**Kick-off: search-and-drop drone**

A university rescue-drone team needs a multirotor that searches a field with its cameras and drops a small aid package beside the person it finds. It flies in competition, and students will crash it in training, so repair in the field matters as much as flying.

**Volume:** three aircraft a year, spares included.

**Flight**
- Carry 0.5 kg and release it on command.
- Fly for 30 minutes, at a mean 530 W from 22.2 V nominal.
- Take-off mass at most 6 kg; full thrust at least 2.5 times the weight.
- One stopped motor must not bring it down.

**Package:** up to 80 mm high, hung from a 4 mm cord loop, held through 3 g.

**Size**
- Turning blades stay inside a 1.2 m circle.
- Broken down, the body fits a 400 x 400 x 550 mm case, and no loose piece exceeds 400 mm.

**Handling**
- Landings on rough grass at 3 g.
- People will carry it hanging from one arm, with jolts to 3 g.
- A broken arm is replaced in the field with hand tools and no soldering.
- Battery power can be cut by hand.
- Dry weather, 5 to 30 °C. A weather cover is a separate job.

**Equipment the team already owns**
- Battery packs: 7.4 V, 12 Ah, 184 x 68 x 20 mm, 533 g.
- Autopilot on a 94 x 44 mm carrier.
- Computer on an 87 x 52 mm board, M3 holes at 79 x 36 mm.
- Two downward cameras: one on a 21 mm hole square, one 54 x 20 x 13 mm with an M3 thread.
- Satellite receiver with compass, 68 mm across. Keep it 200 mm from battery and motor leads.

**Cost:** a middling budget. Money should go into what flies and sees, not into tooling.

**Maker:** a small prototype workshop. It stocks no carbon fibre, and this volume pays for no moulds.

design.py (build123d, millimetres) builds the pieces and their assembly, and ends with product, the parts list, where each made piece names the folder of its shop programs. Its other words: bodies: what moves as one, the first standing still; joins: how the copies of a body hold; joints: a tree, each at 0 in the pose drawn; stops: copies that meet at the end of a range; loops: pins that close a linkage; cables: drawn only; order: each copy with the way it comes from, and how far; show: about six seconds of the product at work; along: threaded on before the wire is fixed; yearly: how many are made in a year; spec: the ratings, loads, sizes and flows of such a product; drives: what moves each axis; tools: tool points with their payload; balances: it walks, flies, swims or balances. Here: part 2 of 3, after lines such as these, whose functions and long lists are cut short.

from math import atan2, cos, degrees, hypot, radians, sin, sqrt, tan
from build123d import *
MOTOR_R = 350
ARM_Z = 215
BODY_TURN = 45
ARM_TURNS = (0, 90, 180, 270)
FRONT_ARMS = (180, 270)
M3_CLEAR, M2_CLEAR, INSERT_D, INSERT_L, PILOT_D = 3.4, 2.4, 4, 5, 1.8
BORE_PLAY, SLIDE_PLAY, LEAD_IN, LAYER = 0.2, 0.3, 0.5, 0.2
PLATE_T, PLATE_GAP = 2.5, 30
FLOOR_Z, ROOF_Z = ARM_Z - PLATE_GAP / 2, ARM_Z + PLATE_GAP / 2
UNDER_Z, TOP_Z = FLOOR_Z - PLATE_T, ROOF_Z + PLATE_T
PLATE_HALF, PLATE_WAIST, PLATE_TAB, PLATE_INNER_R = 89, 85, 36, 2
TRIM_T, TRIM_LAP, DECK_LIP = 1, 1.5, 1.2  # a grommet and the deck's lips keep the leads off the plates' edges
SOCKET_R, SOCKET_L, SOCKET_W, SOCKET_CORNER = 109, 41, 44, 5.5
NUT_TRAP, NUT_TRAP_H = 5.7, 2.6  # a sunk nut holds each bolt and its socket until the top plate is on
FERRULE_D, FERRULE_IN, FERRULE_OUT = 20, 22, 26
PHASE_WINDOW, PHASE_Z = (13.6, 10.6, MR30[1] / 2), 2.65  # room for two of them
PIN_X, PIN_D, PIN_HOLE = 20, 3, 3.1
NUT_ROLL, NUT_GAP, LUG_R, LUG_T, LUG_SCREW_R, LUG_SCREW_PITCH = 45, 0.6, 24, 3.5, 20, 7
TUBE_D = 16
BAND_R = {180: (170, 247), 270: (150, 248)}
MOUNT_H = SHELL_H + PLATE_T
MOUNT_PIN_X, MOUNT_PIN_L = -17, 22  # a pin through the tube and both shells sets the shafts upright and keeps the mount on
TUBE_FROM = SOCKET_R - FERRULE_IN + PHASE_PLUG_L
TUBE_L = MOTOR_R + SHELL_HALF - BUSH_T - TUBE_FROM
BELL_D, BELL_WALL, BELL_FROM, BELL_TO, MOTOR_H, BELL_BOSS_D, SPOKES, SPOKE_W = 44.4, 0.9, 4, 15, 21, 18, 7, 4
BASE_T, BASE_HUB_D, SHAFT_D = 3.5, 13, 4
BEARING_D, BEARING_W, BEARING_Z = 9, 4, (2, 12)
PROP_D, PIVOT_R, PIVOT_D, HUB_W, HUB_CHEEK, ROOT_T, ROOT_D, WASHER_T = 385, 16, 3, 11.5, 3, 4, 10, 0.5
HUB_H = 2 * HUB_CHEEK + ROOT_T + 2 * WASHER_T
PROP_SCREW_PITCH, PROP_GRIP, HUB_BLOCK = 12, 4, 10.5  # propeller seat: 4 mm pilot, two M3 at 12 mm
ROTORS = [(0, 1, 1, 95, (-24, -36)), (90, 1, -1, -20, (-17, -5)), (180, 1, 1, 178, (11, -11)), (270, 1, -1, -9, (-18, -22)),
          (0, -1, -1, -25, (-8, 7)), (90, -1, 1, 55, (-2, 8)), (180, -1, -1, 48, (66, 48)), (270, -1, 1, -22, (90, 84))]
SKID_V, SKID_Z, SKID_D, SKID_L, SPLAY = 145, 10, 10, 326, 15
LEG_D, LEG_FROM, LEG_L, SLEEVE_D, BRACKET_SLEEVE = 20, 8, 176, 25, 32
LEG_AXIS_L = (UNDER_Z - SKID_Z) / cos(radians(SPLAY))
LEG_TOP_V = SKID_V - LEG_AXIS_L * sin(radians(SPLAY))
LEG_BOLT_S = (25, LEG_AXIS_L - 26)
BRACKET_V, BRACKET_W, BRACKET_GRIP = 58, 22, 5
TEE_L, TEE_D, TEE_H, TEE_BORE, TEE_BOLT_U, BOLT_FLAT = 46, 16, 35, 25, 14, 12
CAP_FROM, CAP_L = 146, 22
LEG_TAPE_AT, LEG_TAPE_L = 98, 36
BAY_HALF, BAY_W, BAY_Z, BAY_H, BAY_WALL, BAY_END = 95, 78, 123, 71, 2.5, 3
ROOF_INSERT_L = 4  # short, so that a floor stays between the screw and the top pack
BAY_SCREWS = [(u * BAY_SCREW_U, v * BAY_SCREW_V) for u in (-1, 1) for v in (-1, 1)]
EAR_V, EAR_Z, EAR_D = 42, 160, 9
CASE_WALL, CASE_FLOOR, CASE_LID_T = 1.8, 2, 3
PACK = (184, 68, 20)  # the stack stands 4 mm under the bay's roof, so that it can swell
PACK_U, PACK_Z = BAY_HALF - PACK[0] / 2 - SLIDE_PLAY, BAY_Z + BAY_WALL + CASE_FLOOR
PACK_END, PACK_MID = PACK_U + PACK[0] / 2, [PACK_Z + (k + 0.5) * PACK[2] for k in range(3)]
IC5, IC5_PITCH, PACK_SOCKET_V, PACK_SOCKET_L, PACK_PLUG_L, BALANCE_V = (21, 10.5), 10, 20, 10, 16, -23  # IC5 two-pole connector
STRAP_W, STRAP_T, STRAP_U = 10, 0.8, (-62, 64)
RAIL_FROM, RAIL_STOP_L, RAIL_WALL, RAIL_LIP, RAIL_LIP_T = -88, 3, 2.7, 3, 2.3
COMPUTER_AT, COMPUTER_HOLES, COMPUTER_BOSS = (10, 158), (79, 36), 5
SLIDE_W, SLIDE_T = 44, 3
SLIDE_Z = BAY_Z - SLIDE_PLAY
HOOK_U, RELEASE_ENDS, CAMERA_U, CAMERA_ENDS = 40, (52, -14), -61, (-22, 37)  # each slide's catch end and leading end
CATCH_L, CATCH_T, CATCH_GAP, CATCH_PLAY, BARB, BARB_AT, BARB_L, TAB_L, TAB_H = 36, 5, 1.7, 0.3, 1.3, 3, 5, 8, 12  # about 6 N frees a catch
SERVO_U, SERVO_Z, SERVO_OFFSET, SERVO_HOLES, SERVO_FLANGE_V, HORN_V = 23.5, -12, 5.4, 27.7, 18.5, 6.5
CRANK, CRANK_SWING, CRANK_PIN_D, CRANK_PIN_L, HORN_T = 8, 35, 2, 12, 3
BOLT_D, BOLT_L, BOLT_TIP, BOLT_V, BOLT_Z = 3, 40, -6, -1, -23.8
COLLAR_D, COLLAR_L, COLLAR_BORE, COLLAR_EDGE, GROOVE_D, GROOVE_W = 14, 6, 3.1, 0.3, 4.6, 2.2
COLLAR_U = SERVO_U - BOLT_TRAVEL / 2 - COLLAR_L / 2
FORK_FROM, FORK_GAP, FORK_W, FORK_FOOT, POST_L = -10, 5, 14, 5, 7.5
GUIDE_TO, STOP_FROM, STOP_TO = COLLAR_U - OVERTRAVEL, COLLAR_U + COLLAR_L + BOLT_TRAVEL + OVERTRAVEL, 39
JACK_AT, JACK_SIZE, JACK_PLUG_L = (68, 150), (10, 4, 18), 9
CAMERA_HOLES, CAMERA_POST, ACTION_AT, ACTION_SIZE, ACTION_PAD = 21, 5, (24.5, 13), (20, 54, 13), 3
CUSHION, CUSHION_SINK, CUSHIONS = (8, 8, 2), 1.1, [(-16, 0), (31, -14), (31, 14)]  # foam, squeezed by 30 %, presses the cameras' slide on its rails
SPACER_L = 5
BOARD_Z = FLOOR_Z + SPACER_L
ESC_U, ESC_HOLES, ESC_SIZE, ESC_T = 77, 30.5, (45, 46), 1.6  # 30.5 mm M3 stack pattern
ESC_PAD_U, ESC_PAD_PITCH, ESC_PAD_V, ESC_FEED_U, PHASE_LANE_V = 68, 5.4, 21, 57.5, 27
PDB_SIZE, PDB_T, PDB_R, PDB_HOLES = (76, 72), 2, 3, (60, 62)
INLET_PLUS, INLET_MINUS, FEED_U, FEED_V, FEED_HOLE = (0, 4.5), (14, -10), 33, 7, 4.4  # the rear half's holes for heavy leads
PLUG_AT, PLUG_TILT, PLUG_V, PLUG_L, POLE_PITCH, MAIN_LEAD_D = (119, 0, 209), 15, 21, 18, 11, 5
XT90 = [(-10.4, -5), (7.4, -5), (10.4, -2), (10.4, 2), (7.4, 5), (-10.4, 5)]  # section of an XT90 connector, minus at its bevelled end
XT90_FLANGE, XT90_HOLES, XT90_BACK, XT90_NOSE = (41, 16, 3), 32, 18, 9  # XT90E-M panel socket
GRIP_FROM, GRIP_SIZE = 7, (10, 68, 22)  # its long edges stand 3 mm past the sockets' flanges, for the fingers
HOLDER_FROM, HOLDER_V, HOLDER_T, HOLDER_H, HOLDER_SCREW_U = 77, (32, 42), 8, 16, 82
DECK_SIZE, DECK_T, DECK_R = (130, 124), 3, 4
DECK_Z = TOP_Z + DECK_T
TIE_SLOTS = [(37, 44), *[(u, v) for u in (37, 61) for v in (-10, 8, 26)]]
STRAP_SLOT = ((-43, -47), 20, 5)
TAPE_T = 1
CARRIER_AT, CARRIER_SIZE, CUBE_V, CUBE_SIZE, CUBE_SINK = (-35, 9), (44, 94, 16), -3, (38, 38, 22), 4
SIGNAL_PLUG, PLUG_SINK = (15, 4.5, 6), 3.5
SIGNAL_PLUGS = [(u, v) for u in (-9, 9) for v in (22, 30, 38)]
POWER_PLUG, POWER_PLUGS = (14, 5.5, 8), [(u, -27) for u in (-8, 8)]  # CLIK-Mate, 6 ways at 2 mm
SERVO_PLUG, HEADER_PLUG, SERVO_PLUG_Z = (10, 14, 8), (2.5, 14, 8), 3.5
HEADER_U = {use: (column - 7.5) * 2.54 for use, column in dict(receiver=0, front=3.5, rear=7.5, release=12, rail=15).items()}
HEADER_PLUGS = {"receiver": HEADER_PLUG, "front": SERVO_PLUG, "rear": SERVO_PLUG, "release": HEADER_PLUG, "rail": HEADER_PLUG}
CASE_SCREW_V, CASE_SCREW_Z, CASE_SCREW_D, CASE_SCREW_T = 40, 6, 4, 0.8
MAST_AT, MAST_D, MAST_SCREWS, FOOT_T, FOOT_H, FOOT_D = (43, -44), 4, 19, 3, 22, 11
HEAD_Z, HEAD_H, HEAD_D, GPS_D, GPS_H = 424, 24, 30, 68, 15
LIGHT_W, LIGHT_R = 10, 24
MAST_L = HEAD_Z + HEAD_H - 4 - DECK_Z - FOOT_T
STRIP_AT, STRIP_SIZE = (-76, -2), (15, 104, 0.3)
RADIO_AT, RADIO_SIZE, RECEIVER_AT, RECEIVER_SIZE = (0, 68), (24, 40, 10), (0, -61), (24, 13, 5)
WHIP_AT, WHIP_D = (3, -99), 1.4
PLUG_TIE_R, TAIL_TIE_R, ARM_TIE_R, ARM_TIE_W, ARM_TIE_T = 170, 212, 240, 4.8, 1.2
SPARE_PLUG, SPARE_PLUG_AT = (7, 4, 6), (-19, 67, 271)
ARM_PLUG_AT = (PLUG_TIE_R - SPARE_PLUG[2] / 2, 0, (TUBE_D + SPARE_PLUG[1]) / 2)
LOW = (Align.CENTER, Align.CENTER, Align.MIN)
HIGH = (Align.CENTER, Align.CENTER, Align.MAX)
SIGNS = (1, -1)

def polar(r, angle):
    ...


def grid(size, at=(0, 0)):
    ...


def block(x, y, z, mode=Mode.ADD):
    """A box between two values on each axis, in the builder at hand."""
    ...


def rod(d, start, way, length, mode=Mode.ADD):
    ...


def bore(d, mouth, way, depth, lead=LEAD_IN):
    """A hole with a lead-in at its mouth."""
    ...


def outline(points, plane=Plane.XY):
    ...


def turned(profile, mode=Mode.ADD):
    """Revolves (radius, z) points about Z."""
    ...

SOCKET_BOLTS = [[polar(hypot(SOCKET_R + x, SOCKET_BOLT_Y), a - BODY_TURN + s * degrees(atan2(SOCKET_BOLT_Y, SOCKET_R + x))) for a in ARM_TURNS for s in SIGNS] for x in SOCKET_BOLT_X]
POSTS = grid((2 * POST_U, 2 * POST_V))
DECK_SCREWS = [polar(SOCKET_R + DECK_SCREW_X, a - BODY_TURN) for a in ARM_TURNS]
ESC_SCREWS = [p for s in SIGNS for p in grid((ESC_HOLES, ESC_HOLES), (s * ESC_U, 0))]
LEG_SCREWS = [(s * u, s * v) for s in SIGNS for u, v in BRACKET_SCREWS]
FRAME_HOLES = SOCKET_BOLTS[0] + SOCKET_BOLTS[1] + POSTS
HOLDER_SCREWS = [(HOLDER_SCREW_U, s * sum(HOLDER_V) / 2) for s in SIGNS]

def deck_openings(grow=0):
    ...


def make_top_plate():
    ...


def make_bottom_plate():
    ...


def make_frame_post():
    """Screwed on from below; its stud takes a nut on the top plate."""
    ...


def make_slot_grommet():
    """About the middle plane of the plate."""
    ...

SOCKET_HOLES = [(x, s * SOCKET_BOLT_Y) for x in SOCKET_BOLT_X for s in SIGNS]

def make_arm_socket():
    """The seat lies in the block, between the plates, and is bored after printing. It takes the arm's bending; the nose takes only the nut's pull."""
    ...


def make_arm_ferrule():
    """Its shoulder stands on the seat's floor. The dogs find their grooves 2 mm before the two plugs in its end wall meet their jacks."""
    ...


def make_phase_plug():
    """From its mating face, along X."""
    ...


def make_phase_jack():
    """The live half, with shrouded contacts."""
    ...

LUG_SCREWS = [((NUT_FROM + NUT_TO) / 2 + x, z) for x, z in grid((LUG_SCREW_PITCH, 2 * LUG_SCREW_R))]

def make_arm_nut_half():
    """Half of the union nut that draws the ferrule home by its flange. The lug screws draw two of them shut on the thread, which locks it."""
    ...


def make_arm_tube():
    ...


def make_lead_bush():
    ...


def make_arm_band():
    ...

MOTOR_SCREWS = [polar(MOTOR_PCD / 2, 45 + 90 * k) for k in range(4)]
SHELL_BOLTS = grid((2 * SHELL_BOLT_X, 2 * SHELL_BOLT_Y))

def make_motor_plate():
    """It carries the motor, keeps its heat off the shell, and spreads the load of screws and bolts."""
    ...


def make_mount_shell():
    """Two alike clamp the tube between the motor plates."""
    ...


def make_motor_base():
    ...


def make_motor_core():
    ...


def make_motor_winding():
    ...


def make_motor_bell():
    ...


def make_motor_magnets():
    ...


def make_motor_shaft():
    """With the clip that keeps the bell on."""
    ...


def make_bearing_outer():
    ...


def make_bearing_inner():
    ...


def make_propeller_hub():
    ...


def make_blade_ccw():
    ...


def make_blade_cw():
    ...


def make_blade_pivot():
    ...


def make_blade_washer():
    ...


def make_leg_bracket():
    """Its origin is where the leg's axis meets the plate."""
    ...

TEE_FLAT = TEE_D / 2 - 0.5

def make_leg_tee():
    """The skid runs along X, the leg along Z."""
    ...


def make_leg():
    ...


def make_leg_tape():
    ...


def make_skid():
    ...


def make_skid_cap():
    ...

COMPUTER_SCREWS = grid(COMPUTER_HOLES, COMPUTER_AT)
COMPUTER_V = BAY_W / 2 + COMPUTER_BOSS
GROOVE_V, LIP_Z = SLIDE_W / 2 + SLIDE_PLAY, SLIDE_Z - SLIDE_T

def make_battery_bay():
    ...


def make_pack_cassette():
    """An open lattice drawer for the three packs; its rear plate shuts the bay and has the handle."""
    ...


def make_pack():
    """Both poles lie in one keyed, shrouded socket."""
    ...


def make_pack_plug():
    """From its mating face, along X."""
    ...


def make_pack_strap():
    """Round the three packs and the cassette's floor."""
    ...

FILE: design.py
# ================================================================ release and cameras
def slide(start, end):
    """A plate for the bay's rails, with a thumb catch at its start."""
    edge, arm, length = -SLIDE_W / 2, -SLIDE_W / 2 + CATCH_T, abs(end - start)
    tab = (edge + RAIL_LIP + SLIDE_PLAY, edge + RAIL_LIP + SLIDE_PLAY + 3)
    with BuildPart() as plate:
        block((0, length), (edge, -edge), (-SLIDE_T, 0))
        chamfer(edges().filter_by(Axis.Z).group_by(Axis.X)[-1], 1)
        block((0, CATCH_L - CATCH_GAP / 2), (arm, arm + CATCH_GAP), (-SLIDE_T, 0), Mode.SUBTRACT)
        rod(CATCH_GAP, (CATCH_L - CATCH_GAP / 2, arm + CATCH_GAP / 2, 0), (0, 0, -1), SLIDE_T, Mode.SUBTRACT)
        block((0, TAB_L + CATCH_GAP), (arm, tab[1] + CATCH_GAP), (-SLIDE_T, 0), Mode.SUBTRACT)
        block((0, TAB_L), tab, (-TAB_H, 0))
        nose = -GROOVE_V - BARB
        extrude(outline([(BARB_AT, edge), (BARB_AT, nose), (BARB_AT + 1, nose), (BARB_AT + BARB_L, edge)]), SLIDE_T, dir=(0, 0, -1))
    return Pos(start, 0, 0) * (plate.part if end > start else plate.part.mirror(Plane.YZ))


SERVO_SCREWS = [SERVO_U - SERVO_OFFSET + s * SERVO_HOLES / 2 for s in SIGNS]
SERVO_BODY = (22.8, 12.2)


def make_release_carriage():
    """Three posts guide the pin. The load hangs between the first two and is drawn up against their flat feet; the last two stop the collar."""
    with BuildPart() as carriage:
        add(slide(*RELEASE_ENDS))
        for start, end in ((FORK_FROM, -FORK_GAP / 2), (FORK_GAP / 2, GUIDE_TO), (STOP_FROM, STOP_TO)):
            block((start, end), (BOLT_V - FORK_W / 2, BOLT_V + FORK_W / 2), (BOLT_Z - FORK_FOOT, -SLIDE_T))
            bore(BOLT_D + SLIDE_PLAY, (end, BOLT_V, BOLT_Z), (-1, 0, 0), end - start)
        for u, s in zip(SERVO_SCREWS, SIGNS):
            block((u - s * 2.2, u + s * 3.5), (SERVO_FLANGE_V - POST_L, SERVO_FLANGE_V), (SERVO_Z - 4, -SLIDE_T))
            rod(PILOT_D, (u, SERVO_FLANGE_V, SERVO_Z), (0, -1, 0), POST_L, Mode.SUBTRACT)
        block((SERVO_SCREWS[1], SERVO_SCREWS[0]), (SERVO_FLANGE_V - POST_L, SERVO_FLANGE_V), (SERVO_Z + SERVO_BODY[1] / 2 + SLIDE_PLAY, -SLIDE_T))
    return carriage.part


def make_pin_collar():
    """Bonded on the release pin, between the posts, with wicking retaining compound; the servo's crank pin runs in its groove."""
    r, hole, near, far = COLLAR_D / 2, COLLAR_BORE / 2, (COLLAR_L - GROOVE_W) / 2, (COLLAR_L + GROOVE_W) / 2
    with BuildPart() as collar:
        turned([(hole, 0), (r, 0), (r, near), (GROOVE_D / 2, near), (GROOVE_D / 2, far), (r, far), (r, COLLAR_L - COLLAR_EDGE), (r - COLLAR_EDGE, COLLAR_L),
                (hole + COLLAR_EDGE, COLLAR_L), (hole, COLLAR_L - COLLAR_EDGE)])
    return collar.part


def make_servo():
    """Its shaft is the Y axis."""
    top, centre = SERVO_FLANGE_V - 4.2, -SERVO_OFFSET
    with BuildPart() as servo:
        block((centre - SERVO_BODY[0] / 2, centre + SERVO_BODY[0] / 2), (top, top + 22.7), (-SERVO_BODY[1] / 2, SERVO_BODY[1] / 2))
        block((centre - 16.2, centre + 16.2), (SERVO_FLANGE_V, SERVO_FLANGE_V + 2.5), (-SERVO_BODY[1] / 2, SERVO_BODY[1] / 2))
        rod(11.6, (0, top, 0), (0, -1, 0), 4)
        rod(4.9, (0, top - 4, 0), (0, 1, 0), 6, Mode.SUBTRACT)
        for s in SIGNS:
            rod(M2_CLEAR, (centre + s * SERVO_HOLES / 2, SERVO_FLANGE_V, 0), (0, 1, 0), 2.5, Mode.SUBTRACT)
    return servo.part


def make_servo_horn():
    with BuildPart() as horn:
        rod(7, (0, HORN_V, 0), (0, 1, 0), 3.5)
        rod(4.8, (0, HORN_V, 0), (0, 1, 0), 9.5)
        with BuildSketch(Plane.XZ.offset(-HORN_V)):
            SlotCenterPoint((0, -CRANK / 2), (0, 0), 5)
        extrude(amount=-HORN_T)
        rod(CRANK_PIN_D, (0, HORN_V, -CRANK), (0, 1, 0), HORN_T, Mode.SUBTRACT)
    return horn.part


def make_crank_pin():
    """A headless screw with a plain shank, its thread at the foot."""
    with BuildPart() as pin:
        add(dowel(CRANK_PIN_D, CRANK_PIN_L))
        with Locations((0, 0, CRANK_PIN_L)):
            Box(0.3, CRANK_PIN_D, 0.8, align=HIGH, mode=Mode.SUBTRACT)
    return pin.part


def make_release_socket():
    """Its mouth looks down."""
    with BuildPart() as socket:
        Box(*JACK_SIZE, align=LOW)
        Box(7.8, 2.7, 5, align=LOW, mode=Mode.SUBTRACT)
    return socket.part


def make_release_plug():
    with BuildPart() as plug:
        Box(7.8, 2.7, 5, align=LOW)
        Box(8.4, 2.7, JACK_PLUG_L, align=HIGH)
    return plug.part


def make_camera_carriage():
    with BuildPart() as carriage:
        add(slide(*CAMERA_ENDS))
        with Locations(*[(*p, -SLIDE_T) for p in grid((CAMERA_HOLES, CAMERA_HOLES))]):
            Cylinder(2.8, CAMERA_POST, align=HIGH)
            Cylinder(PILOT_D / 2, 4 * CAMERA_POST, mode=Mode.SUBTRACT)
        u, half = ACTION_AT[0], ACTION_SIZE[0] / 2
        block((u - half, u + half + 2.2), (-13, 13), (-SLIDE_T - ACTION_PAD, -SLIDE_T))
        block((u + half + 0.2, u + half + 2.2), (-10, 13), (-SLIDE_T - ACTION_PAD - 3, -SLIDE_T))
        with Locations((u, 0, 0)):
            CounterSinkHole(M3_CLEAR / 2, 3.45, counter_sink_angle=90)
        with Locations(*CUSHIONS):
            Box(CUSHION[0] + 2 * BORE_PLAY, CUSHION[1] + 2 * BORE_PLAY, CUSHION_SINK, align=HIGH, mode=Mode.SUBTRACT)
    return carriage.part


def make_main_camera():
    with BuildPart() as camera:
        Box(25, 25, 1.2, align=HIGH)
        Box(15, 15, 8, align=HIGH)
        Cylinder(7, 19, align=HIGH)
        with Locations(*grid((CAMERA_HOLES, CAMERA_HOLES))):
            Hole(M2_CLEAR / 2)
    return camera.part


def make_action_camera():
    with BuildPart() as camera:
        with Locations((0, ACTION_AT[1])):
            Box(*ACTION_SIZE, align=HIGH)
        fillet(edges().filter_by(Axis.Z), 4)
        rod(15, (0, 2 * ACTION_AT[1], 0), (0, 0, -1), ACTION_SIZE[2] + 7)
        rod(3, (0, 0, 0), (0, 0, -1), 6, Mode.SUBTRACT)
    return camera.part


def make_computer():
    with BuildPart() as computer:
        with BuildSketch():
            RectangleRounded(87, 52, 3)
        extrude(amount=1.6)
        Box(69.6, 45, 8, align=LOW)
        Box(58, 38, 23, align=LOW)
        with Locations((0, 0, 11)):
            with GridLocations(0, 4, 1, 9):
                Box(58, 2.6, 12, align=LOW, mode=Mode.SUBTRACT)
        rod(30, (0, 0, 15), (0, 0, 1), 8)
        for s in SIGNS:
            block((s * 35.5, s * 43.5), (-12, 12), (0, 8))
        with Locations(*grid(COMPUTER_HOLES)):
            Hole(1.6)
    return computer.part


# ================================================================ boards and avionics
def make_power_board():
    with BuildPart() as board:
        with BuildSketch():
            RectangleRounded(*PDB_SIZE, PDB_R)
            with Locations(*grid(PDB_HOLES)):
                Circle(1.6, mode=Mode.SUBTRACT)
            with Locations(*[(s * u, s * v) for s in SIGNS for u, v in (INLET_PLUS, INLET_MINUS, (FEED_U, FEED_V), (FEED_U, -FEED_V))]):
                Circle(FEED_HOLE / 2, mode=Mode.SUBTRACT)
        extrude(amount=PDB_T)
    return board.part


def make_speed_controller():
    """Four channels: six phase pads on each side, the supply pads at its -X edge, plus toward +Y."""
    with BuildPart() as board:
        with BuildSketch():
            RectangleRounded(*ESC_SIZE, 3)
            with Locations(*grid((ESC_HOLES, ESC_HOLES))):
                Circle(1.6, mode=Mode.SUBTRACT)
        extrude(amount=ESC_T)
        with Locations(*[(ESC_PAD_U - ESC_U + k * ESC_PAD_PITCH, s * ESC_PAD_V, ESC_T) for k in range(6) for s in SIGNS]):
            Box(3.6, 3.6, 0.8, align=LOW)
        block((ESC_SIZE[0] / 2 - 4.5, ESC_SIZE[0] / 2 - 0.5), (-5, 5), (ESC_T, ESC_T + 3))
    return board.part


def make_controller_heat_sink():
    with BuildPart() as sink:
        with BuildSketch():
            Rectangle(23, 35)
            Rectangle(32, 22)
        extrude(amount=2)
        with BuildSketch(Plane.XY.offset(2)):
            for s in SIGNS:
                with Locations((0, s * 10.5)):
                    with GridLocations(4, 0, 4, 1):
                        Rectangle(1.3, 11, rotation=s * 35)
            with GridLocations(0, 4, 1, 2):
                Rectangle(30, 1.3)
        extrude(amount=3.5)
    return sink.part


PANEL = Pos(*PLUG_AT) * Rot(0, PLUG_TILT, 0)
PANEL_SCREWS = [s * PLUG_V + t * XT90_HOLES / 2 for s in SIGNS for t in SIGNS]


def xt90(grow=0):
    with BuildSketch() as sketch:
        Polygon(*XT90, align=None)
        if grow:
            offset(amount=grow, kind=Kind.INTERSECTION)
    return Plane.YZ * sketch.sketch


def make_main_socket():
    """From the back of its flange, along X."""
    length, width, thick = XT90_FLANGE
    with BuildPart() as socket:
        with BuildSketch(Plane.YZ):
            RectangleRounded(length, width, 4)
            with Locations(*[(s * XT90_HOLES / 2, 0) for s in SIGNS]):
                Circle(1.6, mode=Mode.SUBTRACT)
        extrude(amount=thick)
        extrude(xt90(), XT90_BACK, dir=(-1, 0, 0))
        extrude(Pos(thick, 0, 0) * xt90(-1.33), XT90_NOSE + LEAD_IN, dir=(-1, 0, 0), mode=Mode.SUBTRACT)
    return socket.part


def make_main_plug():
    """From its mating face, along X."""
    with BuildPart() as plug:
        extrude(xt90(-1.3), XT90_NOSE, dir=(-1, 0, 0))
        chamfer(faces().sort_by(Axis.X)[0].edges(), LEAD_IN)
        extrude(xt90(), PLUG_L, dir=(1, 0, 0))
        for s in SIGNS:  # grip ribs
            with Locations((PLUG_L / 2, -1, s * XT90[0][1])):
                with GridLocations(3, 0, 4, 1):
                    Box(1.5, 14, 1, mode=Mode.SUBTRACT)
    return plug.part


def make_plug_grip():
    """Bonded round both main plugs, so that one pull draws both; from its front face, along X."""
    length, width, high = GRIP_SIZE
    with BuildPart() as grip:
        block((0, length), (-width / 2, width / 2), (-high / 2, high / 2))
        fillet(edges().filter_by(Axis.X), 3)
        for s in SIGNS:
            extrude(Rot(90 - 90 * s, 0, 0) * Pos(0, PLUG_V, 0) * xt90(BORE_PLAY / 2), length, dir=(1, 0, 0), mode=Mode.SUBTRACT)
    return grip.part


def make_plug_holder():
    """A panel for both main sockets, on two cheeks that stand between the plates; from the panel's face."""
    frame = PANEL.inverse()
    root = [(frame * Pos(u, 0, z)).position for u, z in ((PLATE_HALF, ROOF_Z), (HOLDER_FROM, ROOF_Z), (HOLDER_FROM, FLOOR_Z), (PLATE_HALF, FLOOR_Z))]
    with BuildPart() as holder:
        block((-HOLDER_T, 0), (-HOLDER_V[1], HOLDER_V[1]), (-HOLDER_H / 2, HOLDER_H / 2))
        for s in SIGNS:
            cheek = [(0, -HOLDER_H / 2), (0, HOLDER_H / 2), (-HOLDER_T, HOLDER_H / 2), *[(p.X, p.Z) for p in root]]
            extrude(outline(cheek, Plane.XZ.offset(-s * HOLDER_V[0])), HOLDER_V[1] - HOLDER_V[0], dir=(0, s, 0))
            extrude(Rot(90 - 90 * s, 0, 0) * Pos(0, PLUG_V, 0) * xt90(SLIDE_PLAY), HOLDER_T, dir=(-1, 0, 0), mode=Mode.SUBTRACT)
        for v in PANEL_SCREWS:
            rod(INSERT_D, (0, v, 0), (-1, 0, 0), INSERT_L + 1.5, Mode.SUBTRACT)
        for u, v in HOLDER_SCREWS:
            hole = Plane(frame * Pos(u, v, FLOOR_Z))
            rod(INSERT_D, hole.origin, hole.z_dir, INSERT_L + 2, Mode.SUBTRACT)
    return holder.part


MAST_BOLTS = grid((MAST_SCREWS, MAST_SCREWS), MAST_AT)


def make_deck():
    with BuildPart() as deck:
        with BuildSketch():
            RectangleRounded(*DECK_SIZE, DECK_R)
            with Locations(*DECK_SCREWS):
                Circle(5.5)
            with Locations(*SOCKET_BOLTS[1]):
                Circle(4.5, mode=Mode.SUBTRACT)
            with Locations(*TIE_SLOTS):
                Rectangle(2.5, 5, mode=Mode.SUBTRACT)
            with Locations(STRAP_SLOT[0]):
                RectangleRounded(*STRAP_SLOT[1:], 1, mode=Mode.SUBTRACT)
        extrude(amount=DECK_T)
        extrude(deck_openings(DECK_LIP), -PLATE_T)
        extrude(deck_openings(), DECK_T, both=True, mode=Mode.SUBTRACT)
        chamfer([e for wire in faces().sort_by(Axis.Z)[-1].inner_wires() if wire.length > 30 for e in wire.edges()], LEAD_IN)
        with Locations(*DECK_SCREWS):
            Hole(M3_CLEAR / 2)
        for u, v in MAST_BOLTS:
            rod(M3_CLEAR, (u, v, 0), (0, 0, 1), DECK_T, Mode.SUBTRACT)
            add(Solid.make_cone(3.45, M3_CLEAR / 2, 3.45 - M3_CLEAR / 2, Plane((u, v, 0))), mode=Mode.SUBTRACT)
    return deck.part


def make_mast_foot():
    with BuildPart() as foot:
        with BuildSketch():
            Circle(FOOT_D)
            for turn in (45, 135):
                SlotCenterToCenter(MAST_SCREWS * sqrt(2), 8, rotation=turn)
        extrude(amount=FOOT_T)
        Cylinder(FOOT_D / 2, FOOT_H, align=LOW)
        for plane in (Plane.XZ, Plane.YZ):
            extrude(outline([(0.5 - FOOT_D, FOOT_T), (FOOT_D - 0.5, FOOT_T), (FOOT_D / 2 - 1, 14), (1 - FOOT_D / 2, 14)], plane), 1, both=True)
        bore(MAST_D + BORE_PLAY, (0, 0, FOOT_H), (0, 0, -1), FOOT_H - FOOT_T)
        with Locations(*grid((MAST_SCREWS, MAST_SCREWS))):
            Hole(M3_CLEAR / 2)
    return foot.part


def make_mast():
    with BuildPart() as mast:
        Cylinder(MAST_D / 2, MAST_L, align=LOW)
    return mast.part


def make_mast_head():
    with BuildPart() as head:
        turned([(0, 0), (4.3, 0), (5, HEAD_H - 3), (HEAD_D / 2, HEAD_H - 2.5), (HEAD_D / 2, HEAD_H), (0, HEAD_H)])
        for plane in (Plane.XZ, Plane.YZ):
            extrude(outline([(-4.5, 1), (4.5, 1), (7.5, HEAD_H - 2), (-7.5, HEAD_H - 2)], plane), 0.9, both=True)
        bore(MAST_D + BORE_PLAY, (0, 0, 0), (0, 0, 1), HEAD_H - 4)
    return head.part


def receiver_shell():
    r = GPS_D / 2
    with BuildPart() as shell:
        turned([(0, 0), (r - 9, 0), (r, 4), (r, GPS_H - 2.5), (r - 1.2, GPS_H - 1.5), (16.4, GPS_H), (16.4, GPS_H - 0.4), (15.6, GPS_H - 0.4), (15.6, GPS_H), (0, GPS_H)])
    return shell.part


def make_satellite_receiver():
    with BuildPart() as receiver:
        add(receiver_shell())
        block((3 - GPS_D / 2, 12 - GPS_D / 2), (-6, 6), (0.5, 8))
        for s in SIGNS:
            block((-LIGHT_W / 2, LIGHT_W / 2), (s * LIGHT_R, s * GPS_D), (2, GPS_H), Mode.SUBTRACT)
    return receiver.part


def make_receiver_window():
    """The light guide over a status lamp."""
    with BuildPart() as window:
        add(receiver_shell())
        block((-LIGHT_W / 2, LIGHT_W / 2), (LIGHT_R, GPS_D), (2, GPS_H), Mode.INTERSECT)
    return window.part


def slab(length, width, thick=TAPE_T):
    with BuildPart() as part:
        Box(length, width, thick, align=LOW)
    return part.part


def make_carrier():
    length, width, high = CARRIER_SIZE
    with BuildPart() as carrier:
        Box(*CARRIER_SIZE, align=LOW)
        fillet(edges().filter_by(Axis.Z), 2.5)
        chamfer(faces().sort_by(Axis.Z)[-1].edges(), 0.6)
        block((-length / 2, length / 2), (CUBE_V - CUBE_SIZE[1] / 2, CUBE_V + CUBE_SIZE[1] / 2), (high - CUBE_SINK, high), Mode.SUBTRACT)
        with Locations((0, -width / 2, high)):  # a notch at the head of each column of the servo header but the two end ones
            with GridLocations(2.54, 0, 14, 1):
                Box(1.4, 5, 1, align=HIGH, mode=Mode.SUBTRACT)
        for use, size in HEADER_PLUGS.items():
            with Locations((HEADER_U[use], -width / 2, SERVO_PLUG_Z)):
                Box(size[0] - 0.06, *size[1:], align=LOW, mode=Mode.SUBTRACT)
        for size, places in ((SIGNAL_PLUG, SIGNAL_PLUGS), (POWER_PLUG, POWER_PLUGS)):
            with Locations(*[(u, v, high) for u, v in places]):
                Box(size[0] - 0.06, size[1] - 0.06, PLUG_SINK, align=HIGH, mode=Mode.SUBTRACT)
        for u, v in grid((length, 2 * CASE_SCREW_V)):
            rod(CASE_SCREW_D + 0.4, (u, v, CASE_SCREW_Z), (-u, 0, 0), CASE_SCREW_T, Mode.SUBTRACT)
    return carrier.part


def make_carrier_screw():
    """Its head only."""
    with BuildPart() as head:
        Cylinder(CASE_SCREW_D / 2, CASE_SCREW_T, align=LOW)
        hex_key(1.5, CASE_SCREW_T, CASE_SCREW_T / 2)
    return head.part


def make_autopilot():
    with BuildPart() as cube:
        Box(*CUBE_SIZE, align=LOW)
        fillet(edges().filter_by(Axis.Z), 4)
        chamfer(faces().sort_by(Axis.Z)[-1].edges(), 1)
        block((-CUBE_SIZE[0] / 2, 4 - CUBE_SIZE[0] / 2), (-5, 5), (5, 8), Mode.SUBTRACT)
    return cube.part


def latching_plug(size):
    with BuildPart() as plug:
        Box(*size, align=LOW)
        block((-2.5, 2.5), (-size[1] / 2, 1 - size[1] / 2), (size[2] - 1.5, size[2]), Mode.SUBTRACT)
    return plug.part


def make_signal_plug():
    return latching_plug(SIGNAL_PLUG)


def make_power_plug():
    return latching_plug(POWER_PLUG)


def make_header_plug():
    return slab(*HEADER_PLUG)


def make_servo_plug():
    """Four 3-pin housings at 2.54 mm."""
    with BuildPart() as plug:
        Box(*SERVO_PLUG, align=LOW)
        with Locations((0, 0, SERVO_PLUG[2])):
            with GridLocations(2.54, 0, 3, 1):
                Box(0.4, SERVO_PLUG[1] / 2, 0.8, align=(Align.CENTER, Align.MAX, Align.CENTER), mode=Mode.SUBTRACT)
    return plug.part


def make_telemetry_radio():
    with BuildPart() as radio:
        Box(*RADIO_SIZE, align=HIGH)
        fillet(edges().filter_by(Axis.Z), 2)
        with BuildLine():
            FilletPolyline((0, 0, -6), (0, 32, -6), (-24, 32, -6), (-24, 32, -100), radius=6)
        with BuildSketch(Plane((0, 0, -6), z_dir=(0, 1, 0))):
            Circle(3)
        sweep()
    return radio.part


def make_control_receiver():
    with BuildPart() as receiver:
        Box(*RECEIVER_SIZE, align=HIGH)
        fillet(edges().filter_by(Axis.Z), 1.5)
    return receiver.part


def make_whip_antenna():
    with BuildPart() as whip:
        with BuildLine() as path:
            FilletPolyline((0, 0, -24), (0, 0, 7), (56, 0, 50), radius=10)
        with BuildSketch(Plane.XY.offset(-24)):
            Circle(WHIP_D / 2)
        sweep()
        rod(3, path.line @ 1, path.line % 1, 17)
    return whip.part


def make_antenna_tie():
    with BuildPart() as tie:
        block((-3.8, 3.8), (-11, 30), (-1.5, 0))
        block((-4.5, 4.5), (-3, 3), (-5, 0))
        Hole(WHIP_D / 2 - 0.04)
    return tie.part


def tube_tie(width, tail=0, over=None):
    """Round the arm, and over a plug of that size that lies on it."""
    r = TUBE_D / 2
    with BuildSketch() as held:
        Circle(r)
        if over:
            Polygon(polar(r, 24), (over[0] / 2, r + over[1]), (-over[0] / 2, r + over[1]), polar(r, 156), align=None)
    with BuildPart() as tie:
        with BuildSketch(Plane.YZ):
            add(held.sketch)
            offset(amount=ARM_TIE_T)
            add(held.sketch, mode=Mode.SUBTRACT)
        extrude(amount=width / 2, both=True)
        block((-width / 2 - 1.1, width / 2 + 1.1), (-r - 4.5, -r - 0.2), (-2.5, 2.5))
        if tail:
            block((-width / 2, width / 2), (-r - tail, -r - 1), (-0.5, 0.5))
    return tie.part


def make_plug_tie():
    return tube_tie(ARM_TIE_W, over=SPARE_PLUG)


def make_arm_tie():
    return tube_tie(ARM_TIE_W)


def make_tail_tie():
    return tube_tie(2.5, 19)


# ================================================================ fasteners
def hex_key(across, top, depth):
    corners = [polar(across / sqrt(3), 60 * k) for k in range(6)]
    extrude(outline(corners, Plane.XY.offset(top)), depth, dir=(0, 0, -1), mode=Mode.SUBTRACT)


def screw(d, length, head, key=None):
    """head: its outline from the bearing face up, as (radius, z)."""
    with BuildPart() as part:
        turned([(0, -length), (0.38 * d, -length), (d / 2, 0.12 * d - length), *([(d / 2, 0)] if head[0][1] == 0 else []), *head, (0, head[-1][1])])
        if key:
            hex_key(key, head[-1][1], 0.4 * d)
    return part.part


def cap_screw(d, length):
    r = {2: 1.9, 3: 2.75}[d]
    return screw(d, length, [(r, 0), (r, 0.9 * d), (r - 0.08 * d, d)], d - 0.5)


def button_screw(length):
    return screw(3, length, [(2.85, 0), (2.85, 0.25), (2.6, 0.66), (1.9, 1.3), (1.3, 1.65)], 2)


def countersunk_screw(length):
    return screw(3, length, [(1.5, -1.86), (3.36, 0)], 2)


def thumb_screw(length):
    return screw(3, length, [(6, 0), (6, 2.2), (5.7, 2.5)])


def tapping_screw(length):
    with BuildPart() as part:
        turned([(0, -length), (0.2, -length), (1.1, 1.76 - length), (1.1, 0), (2.1, 0), (2.1, 1.06), (1.4, 1.83), (0, 1.83)])
        for size in ((2.2, 0.5), (0.5, 2.2)):
            block((-size[0] / 2, size[0] / 2), (-size[1] / 2, size[1] / 2), (1, 1.83), Mode.SUBTRACT)
    return part.part


def nut(d, across, high, locking=False):
    with BuildPart() as part:
        with BuildSketch():
            RegularPolygon(across / 2, 6, major_radius=False)
        extrude(amount=high)
        if locking:
            turned([(0, high), (2.6, high), (2.6, high + 1), (2.2, high + 1.6), (0, high + 1.6)])
        Hole(d / 2)
    return part.part


def insert(length=INSERT_L):
    with BuildPart() as part:
        Cylinder(INSERT_D / 2, length, align=HIGH)
        Hole(1.5)
    return part.part


def dowel(d, length):
    with BuildPart() as part:
        Cylinder(d / 2, length, align=LOW)
        chamfer(edges().filter_by(GeomType.CIRCLE), d / 10)
    return part.part


# ================================================================ places
BODY = Rot(0, 0, BODY_TURN)
FLIP = Rot(180, 0, 0)
ARMS = [Rot(0, 0, a) * Pos(0, 0, ARM_Z) for a in ARM_TURNS]
ROOTS = [arm * Pos(SOCKET_R, 0, 0) for arm in ARMS]
NUTS = [root * Rot(NUT_ROLL, 0, 0) for root in ROOTS]
PHASES = [root * turn * Pos(-FERRULE_IN, 0, PHASE_Z) for root in ROOTS for turn in (Location(), FLIP)]
PODS = [arm * Pos(MOTOR_R, 0, 0) for arm in ARMS]
STATORS = [PODS[ARM_TURNS.index(a)] * Rot(90 - 90 * layer, 0, 0) * Pos(0, 0, MOUNT_H) for a, layer, *_ in ROTORS]
BELLS = [at * Rot(0, 0, layer * (hub - a)) for at, (a, layer, _, hub, _) in zip(STATORS, ROTORS)]
HUBS = [bell * Pos(0, 0, MOTOR_H) for bell in BELLS]
PIVOTS = [hub * Rot(0, 0, end) * Pos(PIVOT_R, 0, 0) for hub in HUBS for end in (0, 180)]
# Upper and lower blades alike have their suction faces up.
BLADES = [(hand, PIVOTS[2 * k + j] * Pos(0, 0, HUB_H / 2) * Rot(90 - 90 * layer, 0, 0) * Rot(0, 0, swing[j])) for k, (_, layer, hand, _, swing) in enumerate(ROTORS) for j in (0, 1)]
SIDES = [BODY, BODY * Rot(0, 0, 180)]
TEES = [side * Pos(0, SKID_V, SKID_Z) * Rot(SPLAY, 0, 0) for side in SIDES]
RELEASE = BODY * Pos(HOOK_U, 0, SLIDE_Z)
CAMERAS = BODY * Pos(CAMERA_U, 0, SLIDE_Z)
SERVO = RELEASE * Pos(SERVO_U, 0, SERVO_Z)
HORN = SERVO * Rot(0, CRANK_SWING, 0)
JACK_V = (BAY_W + JACK_SIZE[1]) / 2
JACK = BODY * Pos(JACK_AT[0], JACK_V, JACK_AT[1])
CARRIER = BODY * Pos(*CARRIER_AT, DECK_Z + TAPE_T)
GPS = BODY * Pos(*MAST_AT, HEAD_Z + HEAD_H + TAPE_T)
MAINS = [BODY * PANEL * turn * Pos(0, PLUG_V, 0) for turn in (Location(), FLIP)]
ALONG_X, ALONG_Y, AGAINST_X, AGAINST_Y = Rot(0, 90, 0), Rot(-90, 0, 0), Rot(0, -90, 0), Rot(90, 0, 0)


def on_body(points, z, turn=Location()):
    return [BODY * Pos(u, v, z) * turn for u, v in points]

SHELL_AXES = [pod * Pos(x, y, 0) for pod in PODS for x, y in SHELL_BOLTS]
PANEL_AXES = [BODY * PANEL * Pos(0, v, 0) * ALONG_X for v in PANEL_SCREWS]
LUG_AXES = [n * Pos(x, 0, z) * ALONG_Y for n in NUTS for x, z in LUG_SCREWS]
LEG_AXES = [tee * Pos(0, 0, LEG_AXIS_L - s) * (AGAINST_X if k == 0 else ALONG_X) for k, tee in enumerate(TEES) for s in LEG_BOLT_S]
SKID_AXES = [tee * Pos(s * TEE_BOLT_U, 0, 0) * ALONG_Y for tee in TEES for s in SIGNS]
COMPUTER_AXES = [BODY * Pos(u, COMPUTER_V, z) * ALONG_Y for u, z in COMPUTER_SCREWS]
EAR_AXES = [BODY * Pos(BAY_HALF, s * EAR_V, EAR_Z) * ALONG_X for s in SIGNS]
BOARD_SCREWS = ESC_SCREWS + grid(PDB_HOLES)

if __name__ == "__main__":
    socket, ferrule, nut_half, tube, band, shell = make_arm_socket(), make_arm_ferrule(), make_arm_nut_half(), make_arm_tube(), make_arm_band(), make_mount_shell()
    base, core, winding, bell, magnets, shaft = make_motor_base(), make_motor_core(), make_motor_winding(), make_motor_bell(), make_motor_magnets(), make_motor_shaft()
    outer_ring, inner_ring = make_bearing_outer(), make_bearing_inner()
    hub, blade_ccw, blade_cw, pivot, washer = make_propeller_hub(), make_blade_ccw(), make_blade_cw(), make_blade_pivot(), make_blade_washer()
    bracket, leg, tee, skid, cap = make_leg_bracket(), make_leg(), make_leg_tee(), make_skid(), make_skid_cap()
    pack, controller, heat_sink, signal_plug, servo_plug = make_pack(), make_speed_controller(), make_controller_heat_sink(), make_signal_plug(), make_servo_plug()
    m3 = {length: cap_screw(3, length) for length in (6, 8, 12, 14, 20, 30, 35, 40, 45)}
    m2, m2_nut, locknut, brass_insert = cap_screw(2, 10), nut(2, 4, 1.6), nut(3, 5.5, 2.4, True), insert()
    button, sunk, thumb, tapper, long_tapper = button_screw(10), countersunk_screw(12), thumb_screw(8), tapping_screw(6.5), tapping_screw(9.5)
    cross_pin, mount_pin, bush, roof_insert = dowel(PIN_D, FERRULE_D), dowel(PIN_D, MOUNT_PIN_L), make_lead_bush(), insert(ROOF_INSERT_L)
    post, spacer, pack_plug, strap = make_frame_post(), nut(3, 5.5, SPACER_L), make_pack_plug(), make_pack_strap()
    motor_plate, phase_plug, phase_jack, main_socket, main_plug = make_motor_plate(), make_phase_plug(), make_phase_jack(), make_main_socket(), make_main_plug()
    m3_nut, short_button, cushion, spare_plug, window = nut(3, 5.5, 2.4), button_screw(8), slab(*CUSHION), slab(*SPARE_PLUG), make_receiver_window()
    power_plug, header_plug, case_screw = make_power_plug(), make_header_plug(), make_carrier_screw()
    assembly = Compound(children=[
        BODY * Pos(0, 0, UNDER_Z) * make_bottom_plate(),  # Bottom plate
        BODY * Pos(0, 0, ROOF_Z) * make_top_plate(),  # Top plate
        BODY * Pos(0, 0, UNDER_Z + PLATE_T / 2) * make_slot_grommet(),  # Slot grommet
        *[at * socket for at in ROOTS],  # Arm socket
        *[at * Pos(x, y, PLATE_GAP / 2 - NUT_TRAP_H) * m3_nut for at in ROOTS for x, y in SOCKET_HOLES],  # Socket nut
        *[at * phase_jack for at in PHASES],  # Phase jack
        *[at * post for at in on_body(POSTS, FLOOR_Z)],  # Frame post
        *[at * m3[45] for at in on_body(SOCKET_BOLTS[0], UNDER_Z, FLIP)],  # Socket bolt
        *[at * m3[40] for at in on_body(SOCKET_BOLTS[1], UNDER_Z, FLIP)],  # Frame bolt
        *[at * m3[14] for at in on_body(POSTS, UNDER_Z - BRACKET_GRIP, FLIP)],  # Post bolt
        *[at * locknut for at in on_body(FRAME_HOLES, TOP_Z)],  # Frame nut
        *[at * ferrule for at in ROOTS],  # Arm ferrule
        *[at * phase_plug for at in PHASES],  # Phase plug
        *[at * Pos(TUBE_FROM, 0, 0) * Rot(NUT_ROLL, 0, 0) * tube for at in ARMS],  # Arm tube
        *[at * Pos(TUBE_FROM + TUBE_L, 0, 0) * ALONG_X * bush for at in ARMS],  # Lead bush
        *[at * Pos(PIN_X, -FERRULE_D / 2, 0) * ALONG_Y * cross_pin for at in NUTS],  # Ferrule pin
        *[at * turn * nut_half for at in NUTS for turn in (Location(), FLIP)],  # Arm nut half
        *[at * Pos(0, 0, LUG_T + NUT_GAP / 2) * m2 for at in LUG_AXES],  # Lug screw
        *[at * FLIP * Pos(0, 0, LUG_T + NUT_GAP / 2) * m2_nut for at in LUG_AXES],  # Lug nut
        *[Rot(0, 0, a) * Pos(r, 0, ARM_Z) * band for a in FRONT_ARMS for r in BAND_R[a]],  # Arm band
        ARMS[1] * Pos(PLUG_TIE_R, 0, 0) * make_plug_tie(),  # Plug tie
        ARMS[1] * Pos(ARM_TIE_R, 0, 0) * make_arm_tie(),  # Arm tie
        ARMS[1] * Pos(TAIL_TIE_R, 0, 0) * make_tail_tie(),  # Tail tie
        *[at * Pos(MOUNT_PIN_X, 0, -MOUNT_PIN_L / 2) * mount_pin for at in PODS],  # Mount pin
        *[at * turn * shell for at in PODS for turn in (Location(), FLIP)],  # Mount shell
        *[at * Pos(0, 0, -PLATE_T) * motor_plate for at in STATORS],  # Motor plate
        *[at * Pos(0, 0, MOUNT_H) * m3[35] for at in SHELL_AXES],  # Mount bolt
        *[at * FLIP * Pos(0, 0, MOUNT_H) * Rot(0, 0, 30) * locknut for at in SHELL_AXES],  # Mount nut
        *[at * base for at in STATORS],  # Motor base
        *[at * core for at in STATORS],  # Motor core
        *[at * winding for at in STATORS],  # Motor winding
        *[at * Pos(0, 0, z) * outer_ring for at in STATORS for z in BEARING_Z],  # Bearing outer ring
        *[at * Pos(0, 0, z) * inner_ring for at in BELLS for z in BEARING_Z],  # Bearing inner ring
        *[at * bell for at in BELLS],  # Motor bell
        *[at * magnets for at in BELLS],  # Motor magnets
        *[at * shaft for at in BELLS],  # Motor shaft
        *[at * Pos(x, y, -PLATE_T) * FLIP * m3[6] for at in STATORS for x, y in MOTOR_SCREWS],  # Motor screw
        *[at * hub for at in HUBS],  # Propeller hub
        *[at * blade_ccw for hand, at in BLADES if hand > 0],  # Blade CCW
        *[at * blade_cw for hand, at in BLADES if hand < 0],  # Blade CW
        *[at * pivot for at in PIVOTS],  # Blade pivot
        *[at * Pos(0, 0, z) * washer for at in PIVOTS for z in (HUB_CHEEK, HUB_H - HUB_CHEEK - WASHER_T)],  # Blade washer
        *[at * Pos(s * PROP_SCREW_PITCH / 2, 0, PROP_GRIP) * m3[8] for at in HUBS for s in SIGNS],  # Propeller screw
        *[at * Pos(0, LEG_TOP_V, UNDER_Z) * bracket for at in SIDES],  # Leg bracket
        *[at * m3[12] for at in on_body(LEG_SCREWS, UNDER_Z - BRACKET_GRIP, FLIP)],  # Bracket screw
        *[at * locknut for at in on_body(LEG_SCREWS, FLOOR_Z)],  # Bracket nut
        *[at * Pos(0, 0, LEG_AXIS_L - LEG_FROM) * Rot(0, 0, 90) * ALONG_X * leg for at in TEES],  # Leg
        TEES[1] * Pos(0, 0, LEG_TAPE_AT) * AGAINST_X * make_leg_tape(),  # Leg tape
        *[at * tee for at in TEES],  # Leg tee
        *[at * Pos(0, 0, BOLT_FLAT) * m3[30] for at in LEG_AXES],  # Leg bolt
        *[at * FLIP * Pos(0, 0, BOLT_FLAT) * locknut for at in LEG_AXES],  # Leg nut
        *[at * Pos(-SKID_L / 2, 0, 0) * skid for at in TEES],  # Skid
        *[at * Pos(0, 0, TEE_FLAT) * m3[20] for at in SKID_AXES],  # Skid bolt
        *[at * FLIP * Pos(0, 0, TEE_FLAT) * locknut for at in SKID_AXES],  # Skid nut
        *[at * turn * Pos(0, 0, CAP_FROM) * cap for at in TEES for turn in (ALONG_X, AGAINST_X)],  # Skid cap
        BODY * make_battery_bay(),  # Battery bay
        *[at * roof_insert for at in on_body(BAY_SCREWS, UNDER_Z)],  # Roof insert
        *[at * brass_insert for at in COMPUTER_AXES + EAR_AXES],  # Bay insert
        *[at * m3[6] for at in on_body(BAY_SCREWS, FLOOR_Z)],  # Bay screw
        BODY * make_pack_cassette(),  # Pack cassette
        *[BODY * Pos(PACK_U, 0, z - PACK[2] / 2) * pack for z in PACK_MID],  # Battery pack
        *[BODY * Pos(PACK_END + PACK_SOCKET_L, PACK_SOCKET_V, z) * pack_plug for z in PACK_MID],  # Pack plug
        *[BODY * Pos(u, 0, 0) * strap for u in STRAP_U],  # Pack strap
        *[at * Pos(0, 0, CASE_LID_T) * thumb for at in EAR_AXES],  # Thumb screw
        BODY * Pos(COMPUTER_AT[0], COMPUTER_V, COMPUTER_AT[1]) * ALONG_Y * make_computer(),  # Computer
        *[at * Pos(0, 0, 1.6) * m3[6] for at in COMPUTER_AXES],  # Computer screw
        RELEASE * make_release_carriage(),  # Release carriage
        RELEASE * Pos(BOLT_TIP, BOLT_V, BOLT_Z) * ALONG_X * dowel(BOLT_D, BOLT_L),  # Release pin
        RELEASE * Pos(COLLAR_U, BOLT_V, BOLT_Z) * ALONG_X * make_pin_collar(),  # Pin collar
        SERVO * make_servo(),  # Servo
        HORN * make_servo_horn(),  # Servo horn
        HORN * Pos(0, HORN_V + HORN_T, -CRANK) * AGAINST_Y * make_crank_pin(),  # Crank pin
        *[RELEASE * Pos(u, SERVO_FLANGE_V + 2.5, SERVO_Z) * ALONG_Y * long_tapper for u in SERVO_SCREWS],  # Servo screw
        JACK * make_release_socket(),  # Release socket
        JACK * make_release_plug(),  # Release plug
        CAMERAS * make_camera_carriage(),  # Camera carriage
        *[CAMERAS * Pos(*p, -CUSHION_SINK) * cushion for p in CUSHIONS],  # Camera cushion
        CAMERAS * Pos(0, 0, -SLIDE_T - CAMERA_POST) * make_main_camera(),  # Main camera
        *[CAMERAS * Pos(*p, -SLIDE_T - CAMERA_POST - 1.2) * FLIP * tapper for p in grid((CAMERA_HOLES, CAMERA_HOLES))],  # Camera screw
        CAMERAS * Pos(ACTION_AT[0], 0, -SLIDE_T - ACTION_PAD) * make_action_camera(),  # Action camera
        CAMERAS * Pos(ACTION_AT[0], 0, -0.09) * countersunk_screw(10),  # Action camera screw
        BODY * Pos(0, 0, BOARD_Z) * make_power_board(),  # Power board
        *[at * Pos(ESC_U, 0, BOARD_Z) * controller for at in SIDES],  # Speed controller
        *[at * Pos(ESC_U, 0, BOARD_Z + ESC_T) * heat_sink for at in SIDES],  # Controller heat sink
        *[at * spacer for at in on_body(BOARD_SCREWS, FLOOR_Z)],  # Board spacer
        *[at * m3[14] for at in on_body(BOARD_SCREWS, UNDER_Z, FLIP)],  # Board screw
        *[at * locknut for at in on_body(ESC_SCREWS, BOARD_Z + ESC_T) + on_body(grid(PDB_HOLES), BOARD_Z + PDB_T)],  # Board nut
        BODY * PANEL * make_plug_holder(),  # Plug holder
        *[at * brass_insert for at in PANEL_AXES + on_body(HOLDER_SCREWS, FLOOR_Z, FLIP)],  # Holder insert
        *[at * short_button for at in on_body(HOLDER_SCREWS, UNDER_Z, FLIP)],  # Holder screw
        *[at * main_socket for at in MAINS],  # Main socket
        *[at * Pos(0, 0, XT90_FLANGE[2]) * m3[8] for at in PANEL_AXES],  # Main socket screw
        *[at * Pos(XT90_FLANGE[2], 0, 0) * main_plug for at in MAINS],  # Main plug
        BODY * PANEL * Pos(XT90_FLANGE[2] + GRIP_FROM, 0, 0) * make_plug_grip(),  # Plug grip
        BODY * Pos(0, 0, TOP_Z) * make_deck(),  # Deck
        *[at * brass_insert for at in on_body(DECK_SCREWS, ROOF_Z)],  # Socket insert
        *[at * button for at in on_body(DECK_SCREWS, DECK_Z)],  # Deck screw
        CARRIER * Pos(0, 0, -TAPE_T) * slab(CARRIER_SIZE[0] - 4, CARRIER_SIZE[1] - 8),  # Carrier tape
        CARRIER * make_carrier(),  # Carrier
        CARRIER * Pos(0, CUBE_V, CARRIER_SIZE[2] - CUBE_SINK) * make_autopilot(),  # Autopilot
        *[CARRIER * Pos(u, v, CARRIER_SIZE[2] - PLUG_SINK) * signal_plug for u, v in SIGNAL_PLUGS],  # Signal plug
        *[CARRIER * Pos(u, v, CARRIER_SIZE[2] - PLUG_SINK) * power_plug for u, v in POWER_PLUGS],  # Power plug
        *[CARRIER * Pos(HEADER_U[use], -CARRIER_SIZE[1] / 2, SERVO_PLUG_Z) * servo_plug for use in ("front", "rear")],  # Servo plug
        *[CARRIER * Pos(HEADER_U[use], -CARRIER_SIZE[1] / 2, SERVO_PLUG_Z) * header_plug for use in ("receiver", "release", "rail")],  # Header plug
        *[CARRIER * Rot(0, 0, turn) * Pos(CARRIER_SIZE[0] / 2 - CASE_SCREW_T, s * CASE_SCREW_V, CASE_SCREW_Z) * ALONG_X * case_screw for turn in (0, 180) for s in SIGNS],  # Carrier screw
        *[at * spare_plug for at in (BODY * Pos(*SPARE_PLUG_AT) * Rot(-68, 0, 0), ARMS[1] * Pos(*ARM_PLUG_AT) * Rot(0, 0, 90) * AGAINST_Y)],  # Spare plug
        BODY * Pos(*MAST_AT, DECK_Z) * make_mast_foot(),  # Mast foot
        *[at * sunk for at in on_body(MAST_BOLTS, TOP_Z + 0.09, FLIP)],  # Mast screw
        *[at * locknut for at in on_body(MAST_BOLTS, DECK_Z + FOOT_T)],  # Mast nut
        BODY * Pos(*MAST_AT, DECK_Z + FOOT_T) * make_mast(),  # Mast
        BODY * Pos(*MAST_AT, HEAD_Z) * make_mast_head(),  # Mast head
        BODY * Pos(*MAST_AT, HEAD_Z + HEAD_H) * slab(20, 20),  # Receiver tape
        GPS * make_satellite_receiver(),  # Satellite receiver
        *[GPS * Rot(0, 0, turn) * window for turn in (0, 180)],  # Receiver window
        BODY * Pos(*STRIP_AT, TOP_Z) * slab(*STRIP_SIZE),  # Tape strip
        BODY * Pos(*RADIO_AT, ROOF_Z) * make_telemetry_radio(),  # Telemetry radio
        BODY * Pos(*RECEIVER_AT, ROOF_Z) * make_control_receiver(),  # Control receiver
        BODY * Pos(*WHIP_AT, ROOF_Z) * make_antenna_tie(),  # Antenna tie
        BODY * Pos(*WHIP_AT, ROOF_Z) * make_whip_antenna(),  # Whip antenna
    ])


# ================================================================ product
def named(piece, *numbers):
    return [f"{piece}-{n}" for n in numbers]


def some(piece, count, group=0):
    """The names of the group-th set of count copies."""
    return named(piece, *range(group * count + 1, (group + 1) * count + 1))


def spot(at, *point):
    return [round(v, 3) for v in (at * Pos(*point)).position]


def heading(at, *way):
    return [round(v, 4) for v in ((at * Pos(*way)).position - at.position).normalized()]


def made(folder, material, finish):
    return {"folder": folder, "material": material, "finish": finish}


def bought(name, finish, material, grams, **more):
    return {"bought": name, "finish": finish, "material": material, "grams": grams, **more}


def standard(name, finish="zinc steel"):
    return {"bought": name, "finish": finish}


def tapped(places, top, bottom):
    return [{"male": False, "d": 3, "pitch": 0.5, "from": [x, y, top], "to": [x, y, bottom]} for x, y in places]


LAMINATE = "phenolic laminate"  # for the plates, which work as the skins of a 30 mm deep box
TUBE_METAL, STRONG_METAL = "aluminium 6061-T6", "aluminium 7075-T6"  # a 16 x 1.5 arm is as stiff as a 16 x 1 carbon one
ANODISED = "#1d1e21 anodised"
WEAVE, BLACK, WHITE, YELLOW = "#27282b plastic", "#1d1e21 plastic", "#eceded plastic", "#f0b63c plastic"
MOTOR = "T-Motor MN4006 KV380 brushless outrunner motor 22.2 V 16 A 380 W"
PROPELLER = "T-Motor MF1503 folding propeller pair 15.2 x 5, friction hinges"
CONTROLLER = "4-in-1 speed controller 6S 4 x 45 A with heat sink"
CUBE = "Cube Orange+ autopilot on standard carrier, 5 V 3 W"
SERVO_UNIT = "MG90S micro servo 5 V 0.2 N m with aluminium arm"
SERVO_JACK = "servo extension plug and socket, 3 x 2.54 mm, keyed and latching, 3 A"
SATELLITE = "Here3+ satellite receiver with compass, CAN, 5 V 0.5 W"

pieces = {
    **{name: made(name.lower().replace(" ", "_"), LAMINATE, WEAVE) for name in ("Bottom plate", "Top plate", "Motor plate")},
    **{name: made(name.lower().replace(" ", "_"), TUBE_METAL, ANODISED) for name in ("Arm tube", "Leg")},
    "Skid": made("skid", STRONG_METAL, ANODISED),  # one end may take the whole landing
    "Mast": made("mast", STRONG_METAL, ANODISED),
    **{name: made(name.lower().replace(" ", "_"), "PETG", BLACK) for name in (
        "Arm socket", "Arm nut half", "Mount shell", "Leg bracket", "Leg tee", "Battery bay", "Release carriage", "Camera carriage", "Plug holder", "Deck", "Mast foot", "Mast head")},
    "Arm ferrule": made("arm_ferrule", "aluminium 6061-T6", ANODISED),  # turned: it carries the arm's whole bending moment
    "Pack cassette": made("pack_cassette", "PETG", "#8fe03a plastic"),
    "Plug grip": made("plug_grip", "PETG", "#d2302c plastic"),
    "Pin collar": made("pin_collar", "brass C360", "brass"),
    "Power board": made("power_board", "FR4", "green"),
    "Motor base": bought(MOTOR, "black paint", "aluminium", 7, threads=tapped(MOTOR_SCREWS, 0, BASE_T)),
    "Motor core": bought(MOTOR, "#2f4a3a paint", "steel", 20),
    "Motor winding": bought(MOTOR, "copper", "copper", 14),
    "Bearing outer ring": bought(MOTOR, "steel", "steel", 0.7),
    "Bearing inner ring": bought(MOTOR, "steel", "steel", 0.3),
    "Motor bell": bought(MOTOR, "black paint", "aluminium", 14.5, threads=tapped([(s * PROP_SCREW_PITCH / 2, 0) for s in SIGNS], MOTOR_H, MOTOR_H - 4.5)),
    "Motor magnets": bought(MOTOR, "nickel", "steel", 8),
    "Motor shaft": bought(MOTOR, "steel", "steel", 2.5),
    "Propeller hub": bought(PROPELLER, "black paint", "aluminium", 6),
    "Blade CCW": bought(PROPELLER, "#3a3b40 plastic", "PA6-GF30", 8.5),
    "Blade CW": bought(PROPELLER, "#3a3b40 plastic", "PA6-GF30", 8.5),
    "Blade pivot": bought(PROPELLER, "stainless steel", "steel", 0.8),
    "Blade washer": bought(PROPELLER, "black plastic", "PA6", 0.05),
    "Arm band": bought("orange self-adhesive tape 50 wide, one turn", "#f4552a plastic", "PVC", 0.8),
    "Leg tape": bought("pale self-adhesive tape 36 wide, one turn", "#cfd3bd plastic", "PVC", 0.7),
    "Skid cap": bought("rubber end cap for 10 mm skid tube", "black rubber", "rubber", 4),
    "Battery pack": bought("LiPo battery 2S 7.4 V 12 Ah 15 C, keyed IC5 socket, balance port", "#30343c plastic", "plastic", 533),
    "Pack plug": bought("IC5 two-pole plug, keyed, 150 A", "#f07a22 plastic", "PA6", 7),
    "Pack strap": bought("hook-and-loop strap 10 wide", "black plastic", "fabric", 2),
    "Phase plug": bought("MR30-M three-pole plug, keyed, 15 A, 30 A peak", YELLOW, "PA6", 1.3),
    "Phase jack": bought("MR30-F three-pole jack, keyed, 15 A, 30 A peak", YELLOW, "PA6", 1.1),
    "Camera cushion": bought("self-adhesive soft foam pad 8 x 8 x 2", "black foam", "foam", 0.03),
    "Computer": bought("Jetson Orin Nano 8 GB on 87 x 52 carrier with heat sink and fan, 12 V 15 W", "dark grey paint", "aluminium", 150),
    "Main camera": bought("2.3 MP global-shutter camera module, M12 lens, 3.3 V 0.5 W", "black plastic", "plastic", 18),
    "Action camera": bought("action camera 4K, USB, 5 V 2 W", "black plastic", "plastic", 28, threads=tapped([(0, 0)], 0, -6)),
    "Servo": bought(SERVO_UNIT, "#2a2540 plastic", "plastic", 13),
    "Servo horn": bought(SERVO_UNIT, "aluminium", "aluminium", 0.9, threads=[{"male": False, "d": CRANK_PIN_D, "pitch": 0.4, "from": [0, HORN_V, -CRANK], "to": [0, HORN_V + HORN_T, -CRANK]}]),
    "Crank pin": bought("ISO 2342 headless screw with shank M2x12", "steel", "steel", 0.2, threads=[{"male": True, "d": CRANK_PIN_D, "pitch": 0.4, "from": [0, 0, 0], "to": [0, 0, HORN_T]}]),
    "Release socket": bought(SERVO_JACK, "black plastic", "PA6", 0.8),
    "Release plug": bought(SERVO_JACK, "black plastic", "PA6", 0.5),
    "Slot grommet": bought("EPDM edge grommet for 2.5 mm panel", "black rubber", "rubber", 1.3),
    "Lead bush": bought("EPDM cable bush for 13 mm bore", "black rubber", "rubber", 0.3),
    "Speed controller": bought(CONTROLLER, "black plastic", "FR4", 19),
    "Controller heat sink": bought(CONTROLLER, "#55585c paint", "aluminium", 8),
    "Main socket": bought("XT90E-M panel socket, keyed, 45 A, 90 A peak", YELLOW, "PA6", 11),
    "Main plug": bought("XT90-S anti-spark plug, keyed, 45 A, 90 A peak", YELLOW, "PA6", 8),
    "Carrier": bought(CUBE, BLACK, "plastic", 40),
    "Autopilot": bought(CUBE, "#d2481a paint", "aluminium", 35),
    "Carrier screw": bought(CUBE, "stainless steel", "steel", 0.08),
    "Power plug": bought("Molex CLIK-Mate plug, 6 ways at 2 mm, latching", WHITE, "PA6", 0.5),
    "Header plug": bought("servo plug 1 x 3, 2.54 mm pitch, keyed", "black plastic", "PA6", 0.4),
    "Signal plug": bought("JST GH plug, 1.25 mm pitch, latching", WHITE, "PA6", 0.3),  # one size for all; those without a lead blank their sockets
    "Spare plug": bought("JST GH plug 4-pin, 1.25 mm pitch", WHITE, "PA6", 0.2),
    "Servo plug": bought("servo plug 4 x 3, 2.54 mm pitch, keyed", "black plastic", "PA6", 1.5),
